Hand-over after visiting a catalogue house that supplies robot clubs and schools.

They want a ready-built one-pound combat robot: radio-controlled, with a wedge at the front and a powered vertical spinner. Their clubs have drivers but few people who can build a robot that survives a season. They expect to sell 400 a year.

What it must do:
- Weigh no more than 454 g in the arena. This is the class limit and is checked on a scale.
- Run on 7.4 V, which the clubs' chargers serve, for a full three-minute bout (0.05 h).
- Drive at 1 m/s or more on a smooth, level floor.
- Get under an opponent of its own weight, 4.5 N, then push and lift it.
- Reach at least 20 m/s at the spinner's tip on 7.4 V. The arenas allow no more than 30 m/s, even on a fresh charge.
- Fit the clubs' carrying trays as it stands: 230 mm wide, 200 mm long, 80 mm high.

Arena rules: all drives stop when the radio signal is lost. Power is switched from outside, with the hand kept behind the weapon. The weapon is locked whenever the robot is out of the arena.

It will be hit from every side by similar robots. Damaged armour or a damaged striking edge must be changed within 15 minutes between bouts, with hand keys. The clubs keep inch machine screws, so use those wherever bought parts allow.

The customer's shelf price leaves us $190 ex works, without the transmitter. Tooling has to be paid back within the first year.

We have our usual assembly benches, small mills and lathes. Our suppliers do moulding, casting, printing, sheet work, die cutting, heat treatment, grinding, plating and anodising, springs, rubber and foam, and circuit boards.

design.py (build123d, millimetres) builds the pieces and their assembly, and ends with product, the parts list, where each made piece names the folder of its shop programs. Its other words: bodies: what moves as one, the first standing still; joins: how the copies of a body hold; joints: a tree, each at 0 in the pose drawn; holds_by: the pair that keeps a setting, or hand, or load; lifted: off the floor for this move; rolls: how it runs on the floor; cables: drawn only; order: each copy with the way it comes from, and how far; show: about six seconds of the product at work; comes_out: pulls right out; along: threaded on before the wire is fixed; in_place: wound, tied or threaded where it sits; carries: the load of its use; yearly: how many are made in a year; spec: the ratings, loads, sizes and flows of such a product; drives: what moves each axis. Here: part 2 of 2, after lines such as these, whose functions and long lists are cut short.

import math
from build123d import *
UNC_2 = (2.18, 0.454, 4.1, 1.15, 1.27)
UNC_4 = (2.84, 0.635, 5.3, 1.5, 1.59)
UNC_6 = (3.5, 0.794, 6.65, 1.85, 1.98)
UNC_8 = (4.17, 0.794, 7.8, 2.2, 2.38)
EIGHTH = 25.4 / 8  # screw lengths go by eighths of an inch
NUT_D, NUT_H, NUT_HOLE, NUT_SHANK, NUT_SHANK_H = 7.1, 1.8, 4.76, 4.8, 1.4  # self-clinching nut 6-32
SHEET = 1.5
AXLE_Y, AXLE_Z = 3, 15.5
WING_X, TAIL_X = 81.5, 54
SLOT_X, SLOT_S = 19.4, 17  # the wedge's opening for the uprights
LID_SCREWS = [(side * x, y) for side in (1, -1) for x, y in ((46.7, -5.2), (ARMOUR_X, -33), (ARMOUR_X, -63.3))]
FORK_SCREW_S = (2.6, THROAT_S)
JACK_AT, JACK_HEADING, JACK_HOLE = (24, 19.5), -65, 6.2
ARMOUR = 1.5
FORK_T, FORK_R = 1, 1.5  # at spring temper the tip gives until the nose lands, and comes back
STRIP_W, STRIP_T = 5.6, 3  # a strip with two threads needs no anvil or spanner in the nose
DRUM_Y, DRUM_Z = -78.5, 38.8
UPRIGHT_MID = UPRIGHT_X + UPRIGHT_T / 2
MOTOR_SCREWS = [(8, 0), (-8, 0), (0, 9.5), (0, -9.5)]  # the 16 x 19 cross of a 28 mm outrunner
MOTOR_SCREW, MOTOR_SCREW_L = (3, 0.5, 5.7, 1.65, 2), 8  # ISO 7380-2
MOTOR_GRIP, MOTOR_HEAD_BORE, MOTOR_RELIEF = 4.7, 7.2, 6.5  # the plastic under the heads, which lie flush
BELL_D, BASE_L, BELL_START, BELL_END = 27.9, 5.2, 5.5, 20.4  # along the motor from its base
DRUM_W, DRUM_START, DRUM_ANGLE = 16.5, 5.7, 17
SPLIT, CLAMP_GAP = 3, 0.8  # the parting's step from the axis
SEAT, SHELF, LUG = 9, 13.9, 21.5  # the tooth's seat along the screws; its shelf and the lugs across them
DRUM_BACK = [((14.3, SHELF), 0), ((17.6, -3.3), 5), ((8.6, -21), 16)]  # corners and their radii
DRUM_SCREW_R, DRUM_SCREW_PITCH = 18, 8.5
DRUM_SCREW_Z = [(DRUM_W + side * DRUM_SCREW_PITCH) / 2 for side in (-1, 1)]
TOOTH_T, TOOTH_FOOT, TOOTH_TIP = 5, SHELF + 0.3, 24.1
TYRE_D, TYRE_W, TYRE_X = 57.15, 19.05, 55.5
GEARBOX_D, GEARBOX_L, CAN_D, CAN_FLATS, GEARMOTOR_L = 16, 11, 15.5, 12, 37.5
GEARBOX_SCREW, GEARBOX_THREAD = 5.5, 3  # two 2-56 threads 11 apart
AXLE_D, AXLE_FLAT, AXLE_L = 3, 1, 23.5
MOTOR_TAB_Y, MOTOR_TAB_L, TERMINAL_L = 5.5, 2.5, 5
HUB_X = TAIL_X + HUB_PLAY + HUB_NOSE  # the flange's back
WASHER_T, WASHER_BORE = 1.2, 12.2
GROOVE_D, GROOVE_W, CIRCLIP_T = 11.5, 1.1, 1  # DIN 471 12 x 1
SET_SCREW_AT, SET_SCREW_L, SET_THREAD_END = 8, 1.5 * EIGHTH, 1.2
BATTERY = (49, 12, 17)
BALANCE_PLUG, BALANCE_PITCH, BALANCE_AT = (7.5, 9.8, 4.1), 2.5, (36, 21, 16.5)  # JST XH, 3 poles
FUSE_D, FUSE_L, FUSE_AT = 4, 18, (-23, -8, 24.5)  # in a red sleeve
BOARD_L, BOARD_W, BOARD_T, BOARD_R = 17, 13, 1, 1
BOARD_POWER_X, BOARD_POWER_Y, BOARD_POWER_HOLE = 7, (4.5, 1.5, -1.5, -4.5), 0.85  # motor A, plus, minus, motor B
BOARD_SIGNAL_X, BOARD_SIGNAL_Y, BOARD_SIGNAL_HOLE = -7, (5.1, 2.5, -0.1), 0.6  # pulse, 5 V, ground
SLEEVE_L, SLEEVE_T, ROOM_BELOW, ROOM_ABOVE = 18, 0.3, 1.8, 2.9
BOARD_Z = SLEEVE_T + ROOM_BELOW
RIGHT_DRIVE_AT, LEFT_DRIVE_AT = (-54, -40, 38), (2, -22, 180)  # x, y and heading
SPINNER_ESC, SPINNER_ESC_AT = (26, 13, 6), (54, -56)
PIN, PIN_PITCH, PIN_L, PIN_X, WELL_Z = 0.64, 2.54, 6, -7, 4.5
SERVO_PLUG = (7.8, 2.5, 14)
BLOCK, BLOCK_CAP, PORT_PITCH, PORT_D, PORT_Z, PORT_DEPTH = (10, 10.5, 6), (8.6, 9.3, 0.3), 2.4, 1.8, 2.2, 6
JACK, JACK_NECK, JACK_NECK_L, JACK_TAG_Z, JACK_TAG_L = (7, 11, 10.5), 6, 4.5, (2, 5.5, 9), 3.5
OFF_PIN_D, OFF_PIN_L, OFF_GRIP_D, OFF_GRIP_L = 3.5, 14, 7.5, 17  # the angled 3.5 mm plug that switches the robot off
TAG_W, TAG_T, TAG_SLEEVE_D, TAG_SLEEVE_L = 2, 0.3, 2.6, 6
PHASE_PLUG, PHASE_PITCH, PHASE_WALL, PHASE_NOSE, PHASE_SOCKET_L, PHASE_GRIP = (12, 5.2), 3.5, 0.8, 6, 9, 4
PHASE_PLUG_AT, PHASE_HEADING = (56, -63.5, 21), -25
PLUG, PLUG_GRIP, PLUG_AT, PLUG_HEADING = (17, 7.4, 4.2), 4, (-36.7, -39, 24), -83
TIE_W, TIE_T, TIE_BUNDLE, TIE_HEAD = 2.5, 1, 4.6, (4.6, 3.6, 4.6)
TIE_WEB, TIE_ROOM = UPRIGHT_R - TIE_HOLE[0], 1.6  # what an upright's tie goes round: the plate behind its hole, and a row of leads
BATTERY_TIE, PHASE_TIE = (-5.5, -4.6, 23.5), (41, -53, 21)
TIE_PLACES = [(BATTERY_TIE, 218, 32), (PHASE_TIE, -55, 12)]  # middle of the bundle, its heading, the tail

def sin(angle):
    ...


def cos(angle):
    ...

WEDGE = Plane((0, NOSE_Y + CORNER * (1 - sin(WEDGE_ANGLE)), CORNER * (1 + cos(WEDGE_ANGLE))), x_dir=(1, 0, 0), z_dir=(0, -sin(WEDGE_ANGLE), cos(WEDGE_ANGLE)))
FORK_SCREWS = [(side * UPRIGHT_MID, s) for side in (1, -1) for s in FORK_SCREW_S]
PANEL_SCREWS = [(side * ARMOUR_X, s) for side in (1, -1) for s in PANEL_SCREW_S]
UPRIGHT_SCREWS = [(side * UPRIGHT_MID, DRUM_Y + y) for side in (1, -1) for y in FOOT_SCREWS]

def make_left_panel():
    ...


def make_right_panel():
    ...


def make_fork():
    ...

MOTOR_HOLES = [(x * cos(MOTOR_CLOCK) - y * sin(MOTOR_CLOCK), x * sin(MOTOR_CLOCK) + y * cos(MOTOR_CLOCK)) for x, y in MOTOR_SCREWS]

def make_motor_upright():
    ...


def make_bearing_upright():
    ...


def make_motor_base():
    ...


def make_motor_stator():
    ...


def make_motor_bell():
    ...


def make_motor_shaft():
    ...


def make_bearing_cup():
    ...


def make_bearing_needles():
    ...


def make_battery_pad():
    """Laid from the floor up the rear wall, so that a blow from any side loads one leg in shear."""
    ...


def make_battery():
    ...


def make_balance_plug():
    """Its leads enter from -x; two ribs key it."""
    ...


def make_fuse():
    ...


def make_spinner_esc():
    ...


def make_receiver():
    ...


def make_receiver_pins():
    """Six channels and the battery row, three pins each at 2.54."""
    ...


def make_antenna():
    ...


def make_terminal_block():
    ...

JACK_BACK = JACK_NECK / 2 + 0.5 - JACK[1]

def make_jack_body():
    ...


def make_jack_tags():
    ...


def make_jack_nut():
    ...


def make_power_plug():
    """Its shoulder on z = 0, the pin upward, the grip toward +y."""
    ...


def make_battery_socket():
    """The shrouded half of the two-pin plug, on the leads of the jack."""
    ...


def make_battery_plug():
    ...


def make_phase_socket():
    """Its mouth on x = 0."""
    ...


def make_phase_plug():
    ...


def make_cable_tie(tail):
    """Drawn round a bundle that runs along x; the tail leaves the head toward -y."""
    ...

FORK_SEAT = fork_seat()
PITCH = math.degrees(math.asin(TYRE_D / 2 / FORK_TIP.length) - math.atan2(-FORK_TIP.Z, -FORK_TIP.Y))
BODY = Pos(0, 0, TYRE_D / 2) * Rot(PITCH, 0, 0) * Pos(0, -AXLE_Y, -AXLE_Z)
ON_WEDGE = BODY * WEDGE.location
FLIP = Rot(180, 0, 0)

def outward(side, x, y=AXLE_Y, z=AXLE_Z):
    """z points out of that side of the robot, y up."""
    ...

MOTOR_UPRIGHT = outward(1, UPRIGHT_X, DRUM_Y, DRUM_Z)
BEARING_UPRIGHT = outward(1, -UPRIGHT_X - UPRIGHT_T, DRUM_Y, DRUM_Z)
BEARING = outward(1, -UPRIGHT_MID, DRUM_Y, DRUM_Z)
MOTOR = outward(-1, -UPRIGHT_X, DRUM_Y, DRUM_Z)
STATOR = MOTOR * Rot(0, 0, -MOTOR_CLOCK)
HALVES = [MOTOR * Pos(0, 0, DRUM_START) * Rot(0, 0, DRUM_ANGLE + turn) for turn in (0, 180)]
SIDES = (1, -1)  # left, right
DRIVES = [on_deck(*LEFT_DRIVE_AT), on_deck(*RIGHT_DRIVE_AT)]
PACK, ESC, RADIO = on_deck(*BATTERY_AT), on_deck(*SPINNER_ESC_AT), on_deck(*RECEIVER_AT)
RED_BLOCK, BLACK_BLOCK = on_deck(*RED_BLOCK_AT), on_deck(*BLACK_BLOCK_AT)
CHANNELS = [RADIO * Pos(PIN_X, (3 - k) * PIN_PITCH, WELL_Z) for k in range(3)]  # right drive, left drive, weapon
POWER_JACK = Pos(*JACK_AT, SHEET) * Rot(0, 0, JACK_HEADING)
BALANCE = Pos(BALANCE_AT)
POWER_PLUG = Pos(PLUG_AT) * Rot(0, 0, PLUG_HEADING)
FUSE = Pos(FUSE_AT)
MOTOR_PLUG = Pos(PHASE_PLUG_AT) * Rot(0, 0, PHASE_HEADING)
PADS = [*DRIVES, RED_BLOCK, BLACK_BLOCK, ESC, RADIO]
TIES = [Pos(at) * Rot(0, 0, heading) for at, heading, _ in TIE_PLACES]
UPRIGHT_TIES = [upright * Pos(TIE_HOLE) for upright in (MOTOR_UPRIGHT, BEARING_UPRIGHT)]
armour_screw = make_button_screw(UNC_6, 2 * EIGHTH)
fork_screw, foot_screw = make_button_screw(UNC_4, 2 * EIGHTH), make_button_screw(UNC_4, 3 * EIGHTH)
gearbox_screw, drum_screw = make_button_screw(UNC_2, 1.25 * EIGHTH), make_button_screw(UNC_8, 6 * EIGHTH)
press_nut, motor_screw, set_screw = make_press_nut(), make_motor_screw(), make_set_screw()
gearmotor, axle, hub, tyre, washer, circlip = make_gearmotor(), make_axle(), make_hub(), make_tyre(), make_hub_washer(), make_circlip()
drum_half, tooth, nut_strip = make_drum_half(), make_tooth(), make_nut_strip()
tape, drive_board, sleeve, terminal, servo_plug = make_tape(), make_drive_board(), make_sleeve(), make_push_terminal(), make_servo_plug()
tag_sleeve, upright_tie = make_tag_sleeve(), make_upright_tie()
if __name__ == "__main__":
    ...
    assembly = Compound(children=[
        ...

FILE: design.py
        ON_WEDGE * make_left_panel(),  # Left wedge panel-1
        ON_WEDGE * make_right_panel(),  # Right wedge panel-1
        *[ON_WEDGE * Pos(x, s, ARMOUR) * armour_screw for x, s in PANEL_SCREWS],  # Armour screw
        BODY * FORK_SEAT * make_fork(),  # Fork-1
        *[ON_WEDGE * Pos(x, s, FORK_T) * fork_screw for x, s in FORK_SCREWS],  # Fork screw
        *[ON_WEDGE * Pos(side * UPRIGHT_MID, 0, -SHEET - STRIP_T) * nut_strip for side in SIDES],  # Nut strip
        *[outward(side, TAIL_X - SHEET) * gearmotor for side in SIDES],  # Gearmotor
        *[outward(side, TAIL_X - SHEET) * axle for side in SIDES],  # Gearmotor shaft
        *[outward(side, TAIL_X, AXLE_Y + y) * gearbox_screw for side in SIDES for y in (-GEARBOX_SCREW, GEARBOX_SCREW)],  # Gearmotor screw
        *[outward(side, HUB_X) * hub for side in SIDES],  # Hub
        *[outward(side, HUB_X + SET_SCREW_AT) * Rot(-90, 0, 0) * Pos(0, 0, AXLE_FLAT + SET_SCREW_L) * set_screw for side in SIDES],  # Set screw
        *[outward(side, TYRE_X) * tyre for side in SIDES],  # Tyre
        *[outward(side, TYRE_X + TYRE_W + GROOVE_W - CIRCLIP_T - WASHER_T) * washer for side in SIDES],  # Hub washer
        *[outward(side, TYRE_X + TYRE_W + GROOVE_W - CIRCLIP_T) * circlip for side in SIDES],  # Snap ring
        MOTOR_UPRIGHT * make_motor_upright(),  # Motor upright-1
        BEARING_UPRIGHT * make_bearing_upright(),  # Bearing upright-1
        *[BODY * Pos(x, y) * FLIP * foot_screw for x, y in UPRIGHT_SCREWS],  # Upright screw
        STATOR * make_motor_base(),  # Outrunner base-1
        STATOR * make_motor_stator(),  # Outrunner stator-1
        MOTOR * Rot(0, 0, DRUM_ANGLE) * make_motor_bell(),  # Outrunner bell-1
        MOTOR * make_motor_shaft(),  # Outrunner shaft-1
        *[MOTOR_UPRIGHT * Pos(x, y, MOTOR_GRIP) * motor_screw for x, y in MOTOR_HOLES],  # Outrunner screw
        BEARING * make_bearing_cup(),  # Needle bearing cup-1
        BEARING * make_bearing_needles(),  # Needle bearing rollers-1
        *[half * drum_half for half in HALVES],  # Drum half
        *[half * Plane.YZ.offset(SEAT).location * tooth for half in HALVES],  # Tooth
        *[half * Plane.YZ.offset(SEAT + TOOTH_T).location * Pos(DRUM_SCREW_R, z) * drum_screw for half in HALVES for z in DRUM_SCREW_Z],  # Drum screw
        *[BODY * place * tape for place in PADS],  # Foam tape
        *[BODY * place * Pos(0, 0, BOARD_Z) * drive_board for place in DRIVES],  # Drive controller
        *[BODY * place * sleeve for place in DRIVES],  # Controller sleeve
        *[outward(side, TAIL_X - SHEET - GEARMOTOR_L - 0.5, AXLE_Y + y) * terminal for side in SIDES for y in (-MOTOR_TAB_Y, MOTOR_TAB_Y)],  # Motor terminal
        BODY * ESC * make_spinner_esc(),  # Weapon controller-1
        BODY * RADIO * make_receiver(),  # Receiver-1
        BODY * RADIO * make_receiver_pins(),  # Receiver pins-1
        BODY * RADIO * make_antenna(),  # Receiver antenna-1
        *[BODY * place * servo_plug for place in CHANNELS],  # Signal plug
        BODY * RED_BLOCK * make_terminal_block(),  # Red terminal block-1
        BODY * BLACK_BLOCK * make_terminal_block(),  # Black terminal block-1
        BODY * POWER_JACK * make_jack_body(),  # Power jack-1
        BODY * POWER_JACK * make_jack_tags(),  # Power jack tags-1
        *[BODY * POWER_JACK * Pos(0, JACK_BACK, z) * tag_sleeve for z in JACK_TAG_Z],  # Tag sleeve
        BODY * Pos(*JACK_AT) * FLIP * make_jack_nut(),  # Jack nut-1
        BODY * Pos(*JACK_AT, SHEET - JACK_NECK_L) * make_power_plug(),  # Power plug-1
        BODY * PACK * make_battery_pad(),  # Battery pad-1
        BODY * PACK * make_battery(),  # Battery-1
        BODY * BALANCE * make_balance_plug(),  # Balance plug-1
        BODY * POWER_PLUG * make_battery_plug(),  # Battery plug-1
        BODY * POWER_PLUG * make_battery_socket(),  # Battery socket-1
        BODY * FUSE * make_fuse(),  # Fuse-1
        BODY * MOTOR_PLUG * make_phase_socket(),  # Phase socket-1
        BODY * MOTOR_PLUG * make_phase_plug(),  # Phase plug-1
        BODY * TIES[0] * make_cable_tie(TIE_PLACES[0][2]),  # Battery lead tie-1
        BODY * TIES[1] * make_cable_tie(TIE_PLACES[1][2]),  # Phase lead tie-1
        *[place * upright_tie for place in UPRIGHT_TIES],  # Upright tie
    ])


# ---------------------------------------------------------------- product


def at(x, y, z):
    """A point of the chassis's frame, as the robot stands."""
    return list((BODY * Pos(x, y, z)).position)


def way(x, y, z):
    return list((Rot(PITCH, 0, 0) * Pos(x, y, z)).position)


def copies(name, *numbers):
    return [f"{name}-{n}" for n in numbers]


def thread(d, pitch, start, end, male=True):
    return {"male": male, "d": d, "pitch": pitch, "from": start, "to": end}


def button(name, size, eighths):
    return {"bought": f"button head socket screw {name}, ASME B18.3", "material": "alloy steel", "finish": "blackened steel", "threads": [thread(*size[:2], [0, 0, 0], [0, 0, -eighths * EIGHTH])]}


def bought(name, material, finish, grams, **more):
    return {"bought": name, "material": material, "finish": finish, "grams": grams, **more}


def end(place, point, heading, straight=1):
    """A wire's end on a part, and the point to which it runs straight from there."""
    return [(place * Pos(Vector(point) + Vector(heading) * length)).position for length in (0, straight)]


def headings(points):
    steps = [b - a for a, b in zip(points, points[1:])]
    free = [a.normalized() * b.length + b.normalized() * a.length for a, b in zip(steps[1:], steps[2:-1])]
    return [h.normalized() for h in (steps[0], steps[0], *free, steps[-1], steps[-1])]


def wire(d, colour, start, finish, *via):
    points = [*start, *map(Vector, via), *reversed(finish)]
    return {"d": d, "finish": f"{colour} plastic", "through": [["chassis", at(*p), way(*h)] for p, h in zip(points, headings(points))]}


def lead(d, colours, starts, finishes, *via):
    """Wires side by side, which twist evenly from one end to the other."""
    start, finish = ([(a + b) / 2 for a, b in zip(ends[0], ends[-1])] for ends in (starts, finishes))
    ways = headings([*start, *map(Vector, via), *reversed(finish)])[2:-1]
    across = [starts[-1][0] - starts[0][0]]
    for h in ways:
        across.append((across[-1] - h * across[-1].dot(h)).normalized())
    twist = across[-1].get_signed_angle(finishes[-1][0] - finishes[0][0], ways[-1]) / len(ways)
    across = [v.rotate(Axis((0, 0, 0), h), twist * k) for k, (v, h) in enumerate(zip(across[1:], ways), 1)]
    return [wire(d, colour, a, b, *(Vector(p) + v * d * (k - (len(colours) - 1) / 2) for p, v in zip(via, across))) for k, (colour, a, b) in enumerate(zip(colours, starts, finishes))]


def tied_lead(d, colours, starts, above, tie, below, finishes):
    """A lead that runs down through an upright's tie, its first wire foremost; above and below are its ways there and on."""
    row = [((TIE_T + TIE_WEB) / 2 + d * (k - (len(colours) - 1) / 2), 0, -TIE_ROOM / 2) for k in range(len(colours))]
    top, bottom = ([end(BODY.inverse() * tie, point, (0, up, 0), TIE_W / 2) for point in row] for up in (1, -1))
    return [{**a, "through": a["through"] + b["through"][1:]} for a, b in zip(lead(d, colours, starts, top, *above), lead(d, colours, bottom, finishes, *below))]


MAIN, BRANCH, PHASE, SIGNAL = 1.6, 1.3, 1.5, 1.0  # over the insulation: 20, 24, 22 and 28 AWG
POLES, CELLS, PHASES = ("red", "black"), ("red", "blue", "black"), ("black", "red", "yellow")
SERVO = ("orange", "red", "brown")  # pulse, 5 V, ground
battery = [end(PACK, (BATTERY[0] / 2, y, BATTERY[2] - 4), (1, 0, 0)) for y in (-4, -2)]
cells = [end(PACK, (BATTERY[0] / 2, y, BATTERY[2] - 3), (1, 0, 0)) for y in (1.8, 3, 4.2)]
balance = [end(BALANCE, (-BALANCE_PLUG[0] / 2, k * BALANCE_PITCH, 0), (-1, 0, 0)) for k in (-1, 0, 1)]
fuse_in, fuse_out = (end(FUSE, (x * FUSE_L / 2, 0, 0), (x, 0, 0)) for x in (1, -1))
red_in_tie, black_in_tie = (Vector(BATTERY_TIE) + Vector(0, 0, z * MAIN / 2) for z in (1, -1))
plug_in = [end(POWER_PLUG, (-PLUG[0] / 2 - PLUG_GRIP, y * PIN_PITCH / 2, 0), (-1, 0, 0)) for y in (-1, 1)]
plug_out = [end(POWER_PLUG, (PLUG[0] / 2, y * PIN_PITCH / 2, 0), (1, 0, 0)) for y in (-1, 1)]
jack_sleeve, jack_tip, jack_switch = (end(POWER_JACK, (0, JACK_BACK - JACK_TAG_L, z), (0, -1, 0), TAG_SLEEVE_L - JACK_TAG_L) for z in JACK_TAG_Z)
red, black = ([end(block, (BLOCK[0] / 2 - PORT_DEPTH, (1.5 - k) * PORT_PITCH, PORT_Z), (1, 0, 0), PORT_DEPTH) for k in range(4)] for block in (RED_BLOCK, BLACK_BLOCK))
left_power, right_power = ([end(drive, (BOARD_POWER_X, y, BOARD_Z + BOARD_T + BRANCH / 2), (1, 0, 0), SLEEVE_L / 2 - BOARD_POWER_X) for y in BOARD_POWER_Y] for drive in DRIVES)
left_signal, right_signal = ([end(drive, (BOARD_SIGNAL_X, y, BOARD_Z + BOARD_T + SIGNAL / 2), (-1, 0, 0), SLEEVE_L / 2 + BOARD_SIGNAL_X) for y in BOARD_SIGNAL_Y] for drive in DRIVES)
left_motor, right_motor = ([end(Pos(), (side * (TAIL_X - SHEET - GEARMOTOR_L - 0.5 - TERMINAL_L), AXLE_Y + y, AXLE_Z), (-side, 0, 0)) for y in (-MOTOR_TAB_Y, MOTOR_TAB_Y)] for side in SIDES)
esc_plus, esc_minus, *esc_signal = (end(ESC, (-SPINNER_ESC[0] / 2, y, SPINNER_ESC[2] / 2), (-1, 0, 0)) for y in (-1.5, -4, 4.5, 3.3, 2.1))
esc_phase = [end(ESC, (SPINNER_ESC[0] / 2, y, SPINNER_ESC[2] / 2), (1, 0, 0)) for y in (-3, 0, 3)]
sockets, plugs = ([end(MOTOR_PLUG, (out * reach, k * PHASE_PITCH, 0), (out, 0, 0)) for k in (-1, 0, 1)] for out, reach in ((1, PHASE_SOCKET_L), (-1, PHASE_GRIP)))
winding = [end(BODY.inverse() * STATOR * Rot(0, 0, 225) * Pos(8, -1) * Rot(0, 0, 25), (0, y, 2.6), (1, 0, 0), BELL_D / 2 - 8) for y in (1.6, 0, -1.6)]
channel = [[end(plug, (x * PIN_PITCH, 0, SERVO_PLUG[2] - 3), (0, 0, 1), 3) for x in (1, 0, -1)] for plug in CHANNELS]

GEARMOTOR = "spur gear motor 16 mm, 33.3:1, brushed, 7.4 V, 430 rpm, 3 mm D shaft"
OUTRUNNER = "brushless outrunner motor 28 mm, 1100 KV, 7.4 V, 9.9 A, 4 mm shaft"
NEEDLE_BEARING = "drawn cup needle bearing HK0408, 4 x 8 x 8"
RADIO_RECEIVER = "radio receiver 2.4 GHz, 6 channels, 5 V, with failsafe"
JACK_SOCKET = "power jack socket 3.5 mm, mono, switched, panel"
MILKY = "milky white clear"
UP, DOWN, OFF_WEDGE = way(0, 0, 1), way(0, 0, -1), way(*WEDGE.z_dir)
LEFT, RIGHT = [1, 0, 0], [-1, 0, 0]


def wheel(n):
    return [f"{name}-{n}" for name in ("Gearmotor shaft", "Hub", "Set screw", "Tyre", "Hub washer", "Snap ring")]


def drive_steps(n, side):
    out = [side, 0, 0]
    return [
        {"put": [f"Gearmotor-{n}", f"Gearmotor shaft-{n}"], "path": [[-side * (AXLE_L + 0.5), 0, 0], way(0, -22, 0), way(0, 0, 45)]},
        {"put": copies("Gearmotor screw", 2 * n - 1, 2 * n), "from": out, "travel": 40},
        {"put": [f"Hub-{n}"], "from": out, "travel": 40},
        {"put": [f"Set screw-{n}"], "from": UP, "travel": 30},
        *({"put": [f"{name}-{n}"], "from": out, "travel": 35} for name in ("Tyre", "Hub washer", "Snap ring")),
    ]


def from_above(*names):
    return {"put": list(names), "from": UP, "travel": 50}


def off_drum(sign, lean=0.0):
    return way(0, -sign * cos(DRUM_ANGLE - lean), sign * sin(DRUM_ANGLE - lean))


product = {
    "name": "One-pound wedge robot with a vertical spinner",
    "yearly": 400,
    "pieces": {
        "Chassis": {"folder": "chassis", "material": "aluminium 6061-T4", "finish": "black anodised"},  # T4 in place of T6, which cracks at these bends
        "Lid": {"folder": "lid", "material": "PC", "finish": MILKY},
        "Left wedge panel": {"folder": "left_wedge_panel", "material": "PC", "finish": MILKY},
        "Right wedge panel": {"folder": "right_wedge_panel", "material": "PC", "finish": MILKY},
        "Fork": {"folder": "fork", "material": "stainless steel 420", "finish": "brushed stainless steel"},
        "Nut strip": {"folder": "nut_strip", "material": "mild steel S235", "finish": "blackened steel", "threads": [thread(*UNC_4[:2], [0, s, STRIP_T], [0, s, 0], False) for s in FORK_SCREW_S]},
        "Motor upright": {"folder": "motor_upright", "material": "HDPE", "finish": "black plastic"},
        "Bearing upright": {"folder": "bearing_upright", "material": "HDPE", "finish": "black plastic"},
        "Drum half": {"folder": "drum_half", "material": "aluminium 7075-T6", "finish": "#d9a010 anodised",
                      "threads": [thread(*UNC_8[:2], [CLAMP_GAP / 2 - SPLIT, -DRUM_SCREW_R, z], [DRUM_BACK[-1][0][0], -DRUM_SCREW_R, z], False) for z in DRUM_SCREW_Z]},
        "Tooth": {"folder": "tooth", "material": "wear steel 450 HB", "finish": "blackened steel"},  # AR400, listed as the nearest grade
        "Hub": {"folder": "hub", "material": "aluminium 6061-T6", "finish": "aluminium"},
        "Hub washer": {"folder": "hub_washer", "material": "aluminium 6061-T6", "finish": "aluminium"},
        "Tyre": {"folder": "tyre", "material": "foam", "finish": "black foam"},
        "Drive controller": {"folder": "drive_controller", "material": "FR4", "finish": "red"},
        "Gearmotor": bought(GEARMOTOR, "steel", "zinc steel", 26.5, threads=[thread(*UNC_2[:2], [x, 0, 0], [x, 0, -GEARBOX_THREAD], False) for x in (-GEARBOX_SCREW, GEARBOX_SCREW)]),
        "Gearmotor shaft": bought(GEARMOTOR, "steel", "steel", 1.5),
        "Outrunner base": bought(OUTRUNNER, "aluminium", "aluminium", 7, threads=[thread(3, 0.5, [x, y, 0], [x, y, 3.2], False) for x, y in MOTOR_SCREWS]),
        "Outrunner stator": bought(OUTRUNNER, "copper on silicon steel", "copper", 16),
        "Outrunner bell": bought(OUTRUNNER, "steel and aluminium, with magnets", "black gloss paint", 14.5),
        "Outrunner shaft": bought(OUTRUNNER, "hardened steel, ground", "steel", 3.5),
        "Needle bearing cup": bought(NEEDLE_BEARING, "case-hardened sheet steel", "bright steel", 0.88),
        "Needle bearing rollers": bought(NEEDLE_BEARING, "bearing steel 100Cr6", "bright steel", 0.72),
        "Armour screw": button("6-32 x 1/4 with nylon locking patch", UNC_6, 2),  # threadlocker would crack the polycarbonate
        "Fork screw": button("4-40 x 1/4", UNC_4, 2),
        "Upright screw": button("4-40 x 3/8", UNC_4, 3),
        "Gearmotor screw": button("2-56 x 5/32", UNC_2, 1.25),
        "Drum screw": button("8-32 x 3/4", UNC_8, 6),
        "Outrunner screw": {"bought": "button head flange screw M3 x 8, ISO 7380-2", "material": "alloy steel", "finish": "blackened steel", "threads": [thread(*MOTOR_SCREW[:2], [0, 0, 0], [0, 0, -MOTOR_SCREW_L])]},
        "Set screw": bought("socket set screw 8-32 x 3/16, cup point", "alloy steel", "blackened steel", 0.4, threads=[thread(*UNC_8[:2], [0, 0, 0], [0, 0, -SET_SCREW_L])]),
        "Press nut": bought("self-clinching nut 6-32, knurled shank", "steel", "blackened steel", 0.5, threads=[thread(*UNC_6[:2], [0, 0, NUT_H], [0, 0, -NUT_SHANK_H], False)]),
        "Snap ring": bought("shaft circlip DIN 471 12 x 1, groove 11.5 x 1.1", "spring steel", "blackened spring steel", 0.5),
        "Battery": bought("lithium polymer battery pack 2S, 7.4 V, 360 mAh, 45C (16 A), with balance lead", "lithium polymer in shrink film", "black plastic", 22),
        "Balance plug": bought("balance plug JST XH, 3 poles", "PA6", "black plastic", 0.3),
        "Fuse": bought("in-line fuse 6 A, 32 V, slow, sleeved", "ceramic in shrink sleeve", "red plastic", 0.5),
        "Phase socket": bought("three-pole motor socket, keyed, 15 A, pins at 3.5", "PA6", "black plastic", 0.8),
        "Phase plug": bought("three-pole motor plug, keyed, 15 A, pins at 3.5", "PA6", "black plastic", 0.8),
        "Tag sleeve": bought("heat-shrink sleeve 3.2, black", "PVC", "black plastic", 0.02, flexible=True),
        "Battery plug": bought("two-pin battery plug, RCY", "PA6", "red plastic", 0.4),
        "Battery socket": bought("two-pin battery socket, RCY", "PA6", "red plastic", 0.5),
        "Power jack": bought(JACK_SOCKET, "PA6-GF30", "black plastic", 1.5, threads=[thread(JACK_NECK, 0.5, [0, 0, 0], [0, 0, -JACK_NECK_L])]),
        "Power jack tags": bought(JACK_SOCKET, "brass", "tinned", 0.05),
        "Jack nut": bought("knurled finger nut M6 x 0.5", "brass", "nickel", 0.4, threads=[thread(JACK_NECK, 0.5, [0, 0, 0], [0, 0, 2], False)]),
        "Power plug": bought("angled jack plug 3.5 mm, mono, insulated grip", "brass in PVC", "black plastic", 2.5),
        "Red terminal block": bought("push-in terminal block, 4 ports, 6 A, red", "PA6", "red plastic", 0.8),
        "Black terminal block": bought("push-in terminal block, 4 ports, 6 A, black", "PA6", "black plastic", 0.8),
        "Weapon controller": bought("brushless speed controller 20 A, 7.4 to 11.1 V, soft start, stall cut-off, sleeved", "circuit board in shrink film", "black plastic", 7),
        "Receiver": bought(RADIO_RECEIVER, "ABS", "dark grey plastic", 5),
        "Receiver pins": bought(RADIO_RECEIVER, "brass", "gold", 0.5),
        "Receiver antenna": bought(RADIO_RECEIVER, "copper wire, pvc", "black plastic", 0.2, flexible=True),
        "Signal plug": bought("servo plug, 3 pins at 2.54", "PA6", "black plastic", 0.3),
        "Motor terminal": bought("push-on crimp terminal 1.5", "brass", "tinned", 0.1),
        "Controller sleeve": bought("heat-shrink sleeve 12.7, clear", "PVC", "clear", 0.3, flexible=True),
        "Foam tape": bought("double-sided foam tape 10 x 10 x 1", "foam", "dark grey foam", 0.05),
        "Battery pad": bought("self-adhesive hook-and-loop pad 51 x 32, low profile", "PA6", "dark grey plastic", 0.7),
        "Battery lead tie": bought("cable tie 2.5 x 100, nylon", "PA6", "white plastic", 0.2, flexible=True),
        "Phase lead tie": bought("cable tie 2.5 x 100, nylon, trimmed", "PA6", "white plastic", 0.15, flexible=True),
        "Upright tie": bought("cable tie 2.5 x 100, nylon, cut off at the head", "PA6", "white plastic", 0.15, flexible=True),
    },
    "bodies": {
        "chassis": ["Chassis-1"],
        "left wheel": wheel(1),
        "right wheel": wheel(2),
        "power plug": ["Power plug-1"],
        "drum": ["Outrunner bell-1", "Outrunner shaft-1", "Needle bearing rollers-1", *copies("Drum half", 1, 2), *copies("Tooth", 1, 2), *copies("Drum screw", 1, 2, 3, 4)],  # the rollers' cage runs slower than the shaft
    },
    "joins": [
        *([f"Press nut-{n}", "Chassis-1", "press"] for n in range(1, 11)),
        ["Needle bearing cup-1", "Bearing upright-1", "press"],
        *([f"Drum half-{n}", "Outrunner bell-1", "clamp"] for n in (1, 2)),
        *([f"Snap ring-{n}", f"Hub-{n}", "snap"] for n in (1, 2)),
        *([f"Foam tape-{n}", other, "glue"] for n, part in enumerate(["Controller sleeve-1", "Controller sleeve-2", "Red terminal block-1", "Black terminal block-1", "Weapon controller-1", "Receiver-1"], 1) for other in (part, "Chassis-1")),
        *([f"Controller sleeve-{n}", f"Drive controller-{n}", "press"] for n in (1, 2)),
        *([f"Tag sleeve-{n}", "Power jack tags-1", "press"] for n in (1, 2, 3)),
        *([f"Motor terminal-{n}", f"Gearmotor-{(n + 1) // 2}", "press"] for n in (1, 2, 3, 4)),
        *([f"Signal plug-{n}", "Receiver pins-1", "press"] for n in (1, 2, 3)),
        ["Phase plug-1", "Phase socket-1", "press"],
        ["Battery plug-1", "Battery socket-1", "press"],
        ["Upright tie-1", "Motor upright-1", "tie"],
        ["Upright tie-2", "Bearing upright-1", "tie"],
        *(["Battery pad-1", other, "glue"] for other in ("Battery-1", "Chassis-1")),
    ],
    "joints": [
        {"name": "left wheel", "type": "hinge", "on": "chassis", "moves": "left wheel", "at": at(TAIL_X, AXLE_Y, AXLE_Z), "axis": LEFT},
        {"name": "right wheel", "type": "hinge", "on": "chassis", "moves": "right wheel", "at": at(-TAIL_X, AXLE_Y, AXLE_Z), "axis": LEFT},
        {"name": "drum", "type": "hinge", "on": "chassis", "moves": "drum", "at": at(0, DRUM_Y, DRUM_Z), "axis": RIGHT},
        {"name": "power plug", "type": "slide", "on": "chassis", "moves": "power plug", "at": at(*JACK_AT, 0), "axis": DOWN, "range": [0, OFF_PIN_L + 1], "comes_out": True, "lifted": True, "holds_by": ["Power plug-1", "Power jack-1"]},
    ],
    "drives": [
        {"joint": "left wheel", "by": ["Gearmotor-1", "Gearmotor shaft-1"], "rated": 0.04, "peak": 0.12, "speed": 430 * 6},
        {"joint": "right wheel", "by": ["Gearmotor-2", "Gearmotor shaft-2"], "rated": 0.04, "peak": 0.12, "speed": 430 * 6},
        {"joint": "drum", "by": ["Outrunner stator-1", "Outrunner bell-1"], "rated": 0.05, "peak": 0.086, "speed": 8140 * 6},
    ],
    "rolls": {"along": [0, -1, 0], "wheels": [["left wheel", "Tyre-1"], ["right wheel", "Tyre-2"]]},
    #   A fight averages 3 A and takes 150 of the pack's 360 mAh; 13 A flow for 0.2 s as the drum spins up.
    #   The pack is bare, as such packs are, and is charged outside the robot, on a balance charger.
    #   The power plug in the jack cuts all power; the robot is built, carried and set down with it in, as it is drawn.
    #   In the arena the tail is lifted 10 mm from behind and the plug pulled; only then does the drum's lock come off.
    #   Left and right gearmotor, 1.6 A stalled: a drive controller each, rated 2.8 A, which brakes at neutral; two wires, polarity mirrored.
    #     Both lie label up and take the red wire on the rear tab: the marked tab of the right motor, the plain one of the left.
    #   Outrunner, 9.9 A at most: the 20 A weapon controller; three phase leads through a keyed plug.
    # 5 V rail, 100 mA: from the drive controllers' regulators, through the signal leads, to the receiver.
    #   Channel 1 right drive, 2 left drive, 3 weapon; all stop when the signal is lost. No sensors or encoders.
    "cables": [
        wire(MAIN, "red", battery[0], fuse_in, (8.5, 14.5, 19), (9, 9.5, 24.5), red_in_tie),
        wire(MAIN, "red", fuse_out, plug_in[0], (-38, -10.5, 24.5), (-40.2, -17.5, 24)),
        wire(MAIN, "black", battery[1], plug_in[1], (9.5, 16.5, 17), (9.5, 5, 19), black_in_tie, (-14.5, -12, 21), (-30, -12.5, 21), (-36, -18, 23)),
        *lead(SIGNAL, CELLS, cells, balance, (18, 22.5, 16.5)),
        *tied_lead(MAIN, POLES, plug_out, [(-33, -57.5, 26.5), (-24.5, -64, 26.5)], UPRIGHT_TIES[1], [(-21, -63, 10.5), (-21.5, -51, 7.5), (-20, -43, 6), (-21, -24, 5), (-20, -6, 5), (-11, 5.5, 4.5), (2, 9, 5)], [jack_tip, jack_sleeve]),
        wire(MAIN, "red", jack_switch, red[1], (2, 11, 9.5), (-13, 9, 7), (-24, -3, 7), (-24, -22, 7.5), (-22.5, -40, 10), (-26, -49, 9), (-34, -54, 6)),
        wire(MAIN, "black", jack_sleeve, black[1], (3, 12, 2.8), (-14, 9.5, 2.8), (-25, -3, 2.8), (-24.5, -22, 2.8), (-23, -41, 3.5), (-23, -52, 5.5), (-27, -61, 6.5), (-33, -65.5, 5.5)),
        wire(BRANCH, "red", red[0], right_power[1], (-32.5, -50, 5), (-27, -40, 6), (-34, -30, 6.5), (-42, -30, 6.5)),
        wire(BRANCH, "black", black[0], right_power[2], (-32, -60.5, 8), (-28.5, -51, 12.5), (-29, -41, 12.5), (-34.5, -33, 9), (-42.5, -33.5, 6.5)),
        wire(BRANCH, "red", red[2], left_power[1], (-30, -55, 6), (-21, -46, 9), (-18, -36, 9), (-13.5, -26, 7)),
        wire(BRANCH, "black", black[2], left_power[2], (-30.5, -67.5, 5.5), (-19, -57.5, 7), (-16, -44, 6), (-17, -32, 5), (-13, -22.5, 6)),
        wire(MAIN, "red", red[3], esc_plus, (-28, -57, 4), (-10, -52, 3.5), (15, -52.5, 3.5), (32, -57, 5)),
        wire(MAIN, "black", black[3], esc_minus, (-30.5, -69, 4), (-19.5, -61, 3.5), (-8.5, -55, 3.5), (15, -55, 3.5), (32, -59.5, 5)),
        wire(BRANCH, "red", right_power[0], right_motor[1], (-43, -25, 7.5), (-33, -16.5, 12), (-19, -12, 11.5), (-5, -9, 9.5), (1.5, -1, 11), (-2.5, 7, 14.5)),
        wire(BRANCH, "brown", right_power[3], right_motor[0], (-38, -31.5, 10), (-30.5, -22.5, 14.5), (-20, -18, 17.5), (-3, -17, 17.5), (0, -8, 16)),
        wire(BRANCH, "red", left_power[0], left_motor[1], (-12.5, -26.5, 9), (-14.5, -25, 16.5), (-4.5, -8, 18.5), (-0.5, 0, 17)),
        wire(BRANCH, "brown", left_power[3], left_motor[0], (-11, -16.5, 6.5), (-14, -11.5, 8.5), (-9, -4.5, 12), (-1.5, -3.5, 13.5)),
        *lead(PHASE, PHASES, esc_phase, sockets, (77, -59.5, 8), (76.5, -67.5, 17)),
        *tied_lead(PHASE, PHASES, winding, [(11, -66.5, 24)], UPRIGHT_TIES[0], [(11.5, -60.5, 8), (21.5, -47.5, 10), (32.5, -41, 16), (38.5, -47, 20.5), PHASE_TIE], plugs),
        *lead(SIGNAL, SERVO, right_signal, channel[0], (-70, -50, 8), (-73.5, -58, 13.5), (-67, -67.5, 20), (-55.5, -66.5, 21), (-46.5, -55, 19), (-42, -40, 17.5), (-33, -22.5, 18.5), (-18.5, -13.5, 23), (2, -11, 26.5), (14, -12.5, 28), (24, -14.5, 27.5)),
        *lead(SIGNAL, SERVO, left_signal, channel[1], (17.5, -26, 12), (18, -26.5, 14), (20, -26, 26.5), (25, -21, 28)),
        *lead(SIGNAL, SERVO, esc_signal, channel[2], (34, -52.5, 6), (23, -46.5, 14), (21, -40, 22.5), (23.5, -31.5, 28.5), (26.5, -25.5, 28.5)),
    ],
    # Gearmotor, set, fork, outrunner and drum screws take medium threadlocker; the drum screws are drawn up evenly, to 0.5 N m.
    # Outrunner and upright screws bear on polyethylene or run in it, and are only snugged, to 0.15 N m.
    "order": [
        {"put": ["Chassis-1"]},
        # the nuts are set with a hand squeezer; in the wedge its 30 mm yoke reaches over the top edge, inboard of the flanges
        *({"put": [f"Press nut-{n}"], "path": [way(0, 0, -4), [-math.copysign(15, x), 0, 0], way(0, 0, 30)]} for n, (x, _) in enumerate(LID_SCREWS, 1)),
        *({"put": [f"Press nut-{n}"], "path": [way(*(WEDGE.z_dir * -3)), [-math.copysign(15, x), 0, 0], way(0, 35, 0), way(0, 0, 40)]} for n, (x, _) in enumerate(PANEL_SCREWS, 7)),

        *drive_steps(1, 1),
        *drive_steps(2, -1),
        {"group": "jack", "steps": [{"put": ["Power jack-1", "Power jack tags-1"]}, {"put": copies("Tag sleeve", 1, 2, 3), "from": way(0, -1, 0), "travel": 10}]},
        from_above("@jack"),
        {"put": ["Jack nut-1"], "from": DOWN, "travel": 20},
        {"put": ["Power plug-1"], "from": DOWN, "travel": 20},
        from_above("Battery pad-1", *copies("Foam tape", *range(1, len(PADS) + 1))),
        *(step for n, heading in ((1, LEFT_DRIVE_AT[2]), (2, RIGHT_DRIVE_AT[2])) for step in (
            {"group": f"controller {n}", "steps": [{"put": [f"Drive controller-{n}"]}, {"put": [f"Controller sleeve-{n}"], "from": way(cos(heading), sin(heading), 0), "travel": 25}]},
            from_above(f"@controller {n}"))),
        {"put": copies("Motor terminal", 1, 2), "path": [[-4, 0, 0], way(0, 0, 40)]},
        {"put": copies("Motor terminal", 3, 4), "path": [[4, 0, 0], way(0, 0, 40)]},
        from_above("Red terminal block-1", "Black terminal block-1", "Weapon controller-1"),
        {"put": ["Battery-1", "Balance plug-1"], "path": [way(0, -1, 1), way(0, 0, 50)]},
        {"put": ["Receiver-1", "Receiver pins-1", "Receiver antenna-1"], "path": [way(0, 0, 2), [-4, 0, 0], way(0, 0, 45)]},
        *(from_above(f"Signal plug-{n}") for n in (1, 2, 3)),
        # each strip is slid down behind the wedge and held by its top, through the weapon's opening, until its screws bite
        {"put": copies("Nut strip", 1, 2), "path": [way(*(WEDGE.y_dir * SLOT_S)), way(0, 0, 40)]},
        {"put": ["Fork-1"], "from": OFF_WEDGE, "travel": 40},
        {"put": copies("Fork screw", 1, 2, 3, 4), "from": OFF_WEDGE, "travel": 30},
        {"group": "weapon", "steps": [
            {"put": ["Motor upright-1"]},
            {"put": [f"Outrunner {part}-1" for part in ("base", "stator", "bell", "shaft")], "from": RIGHT, "travel": 20},
            {"put": copies("Outrunner screw", 1, 2, 3, 4), "from": LEFT, "travel": 15},
            *({"put": [f"Drum half-{n}"], "from": off_drum(sign, math.degrees(math.asin(2 * SPLIT / BELL_D))), "travel": 30} for n, sign in ((1, 1), (2, -1))),
            *({"put": [f"Tooth-{n}"], "from": off_drum(sign), "travel": 30} for n, sign in ((1, 1), (2, -1))),
            {"put": copies("Drum screw", 1, 2), "from": off_drum(1), "travel": 30},
            {"put": copies("Drum screw", 3, 4), "from": off_drum(-1), "travel": 30},
            # a stepped mandrel presses the cup in until it is centred, over a hollow anvil
            {"group": "bearing side", "steps": [{"put": ["Bearing upright-1"]}, {"put": ["Needle bearing cup-1", "Needle bearing rollers-1"], "from": LEFT, "travel": 15}]},
            {"put": ["@bearing side"], "from": RIGHT, "travel": 20}]},
        from_above("@weapon"),
        # the shaft lines the bearing upright up, and must turn freely as the screws are snugged
        {"put": copies("Upright screw", 1, 2, 3, 4), "from": DOWN, "travel": 25},
        # fuse and plugs hang in their leads, next to the ties; the pack is connected with the power plug in
        from_above("Battery socket-1", "Fuse-1", "Phase socket-1"),
        {"put": ["Phase plug-1"], "path": [way(-8 * cos(PHASE_HEADING), -8 * sin(PHASE_HEADING), 0), way(0, 0, 30)]},
        {"put": ["Battery plug-1"], "path": [way(-10 * cos(PLUG_HEADING), -10 * sin(PLUG_HEADING), 0), way(0, 0, 30)]},
        # the phase leads are tied to the motor upright and the battery's to the bearing upright, with the teeth turned level
        {"put": ["Battery lead tie-1", "Phase lead tie-1", *copies("Upright tie", 1, 2)], "in_place": "tied"},
        from_above("Lid-1"),
        from_above(*copies("Armour screw", 1, 2, 3, 4, 5, 6)),
        {"put": ["Left wedge panel-1", "Right wedge panel-1"], "from": OFF_WEDGE, "travel": 50},
        {"put": copies("Armour screw", 7, 8, 9, 10), "from": OFF_WEDGE, "travel": 30},
    ],
    "show": [
        {"move": {"drum": 720}, "seconds": 1.5},
        {"move": {"roll": 250, "drum": 2520}, "seconds": 2, "steady": True},
        {"move": {"roll": 0, "drum": 4320}, "seconds": 2, "steady": True},
        {"move": {"drum": 4680}, "seconds": 1},
    ],
    "carries": [{"on": ["Fork-1"], "newtons": 4.5}],  # an opponent of its own class
    "spec": {"grams": 454, "volts": 7.4, "run_hours": 0.05},
}
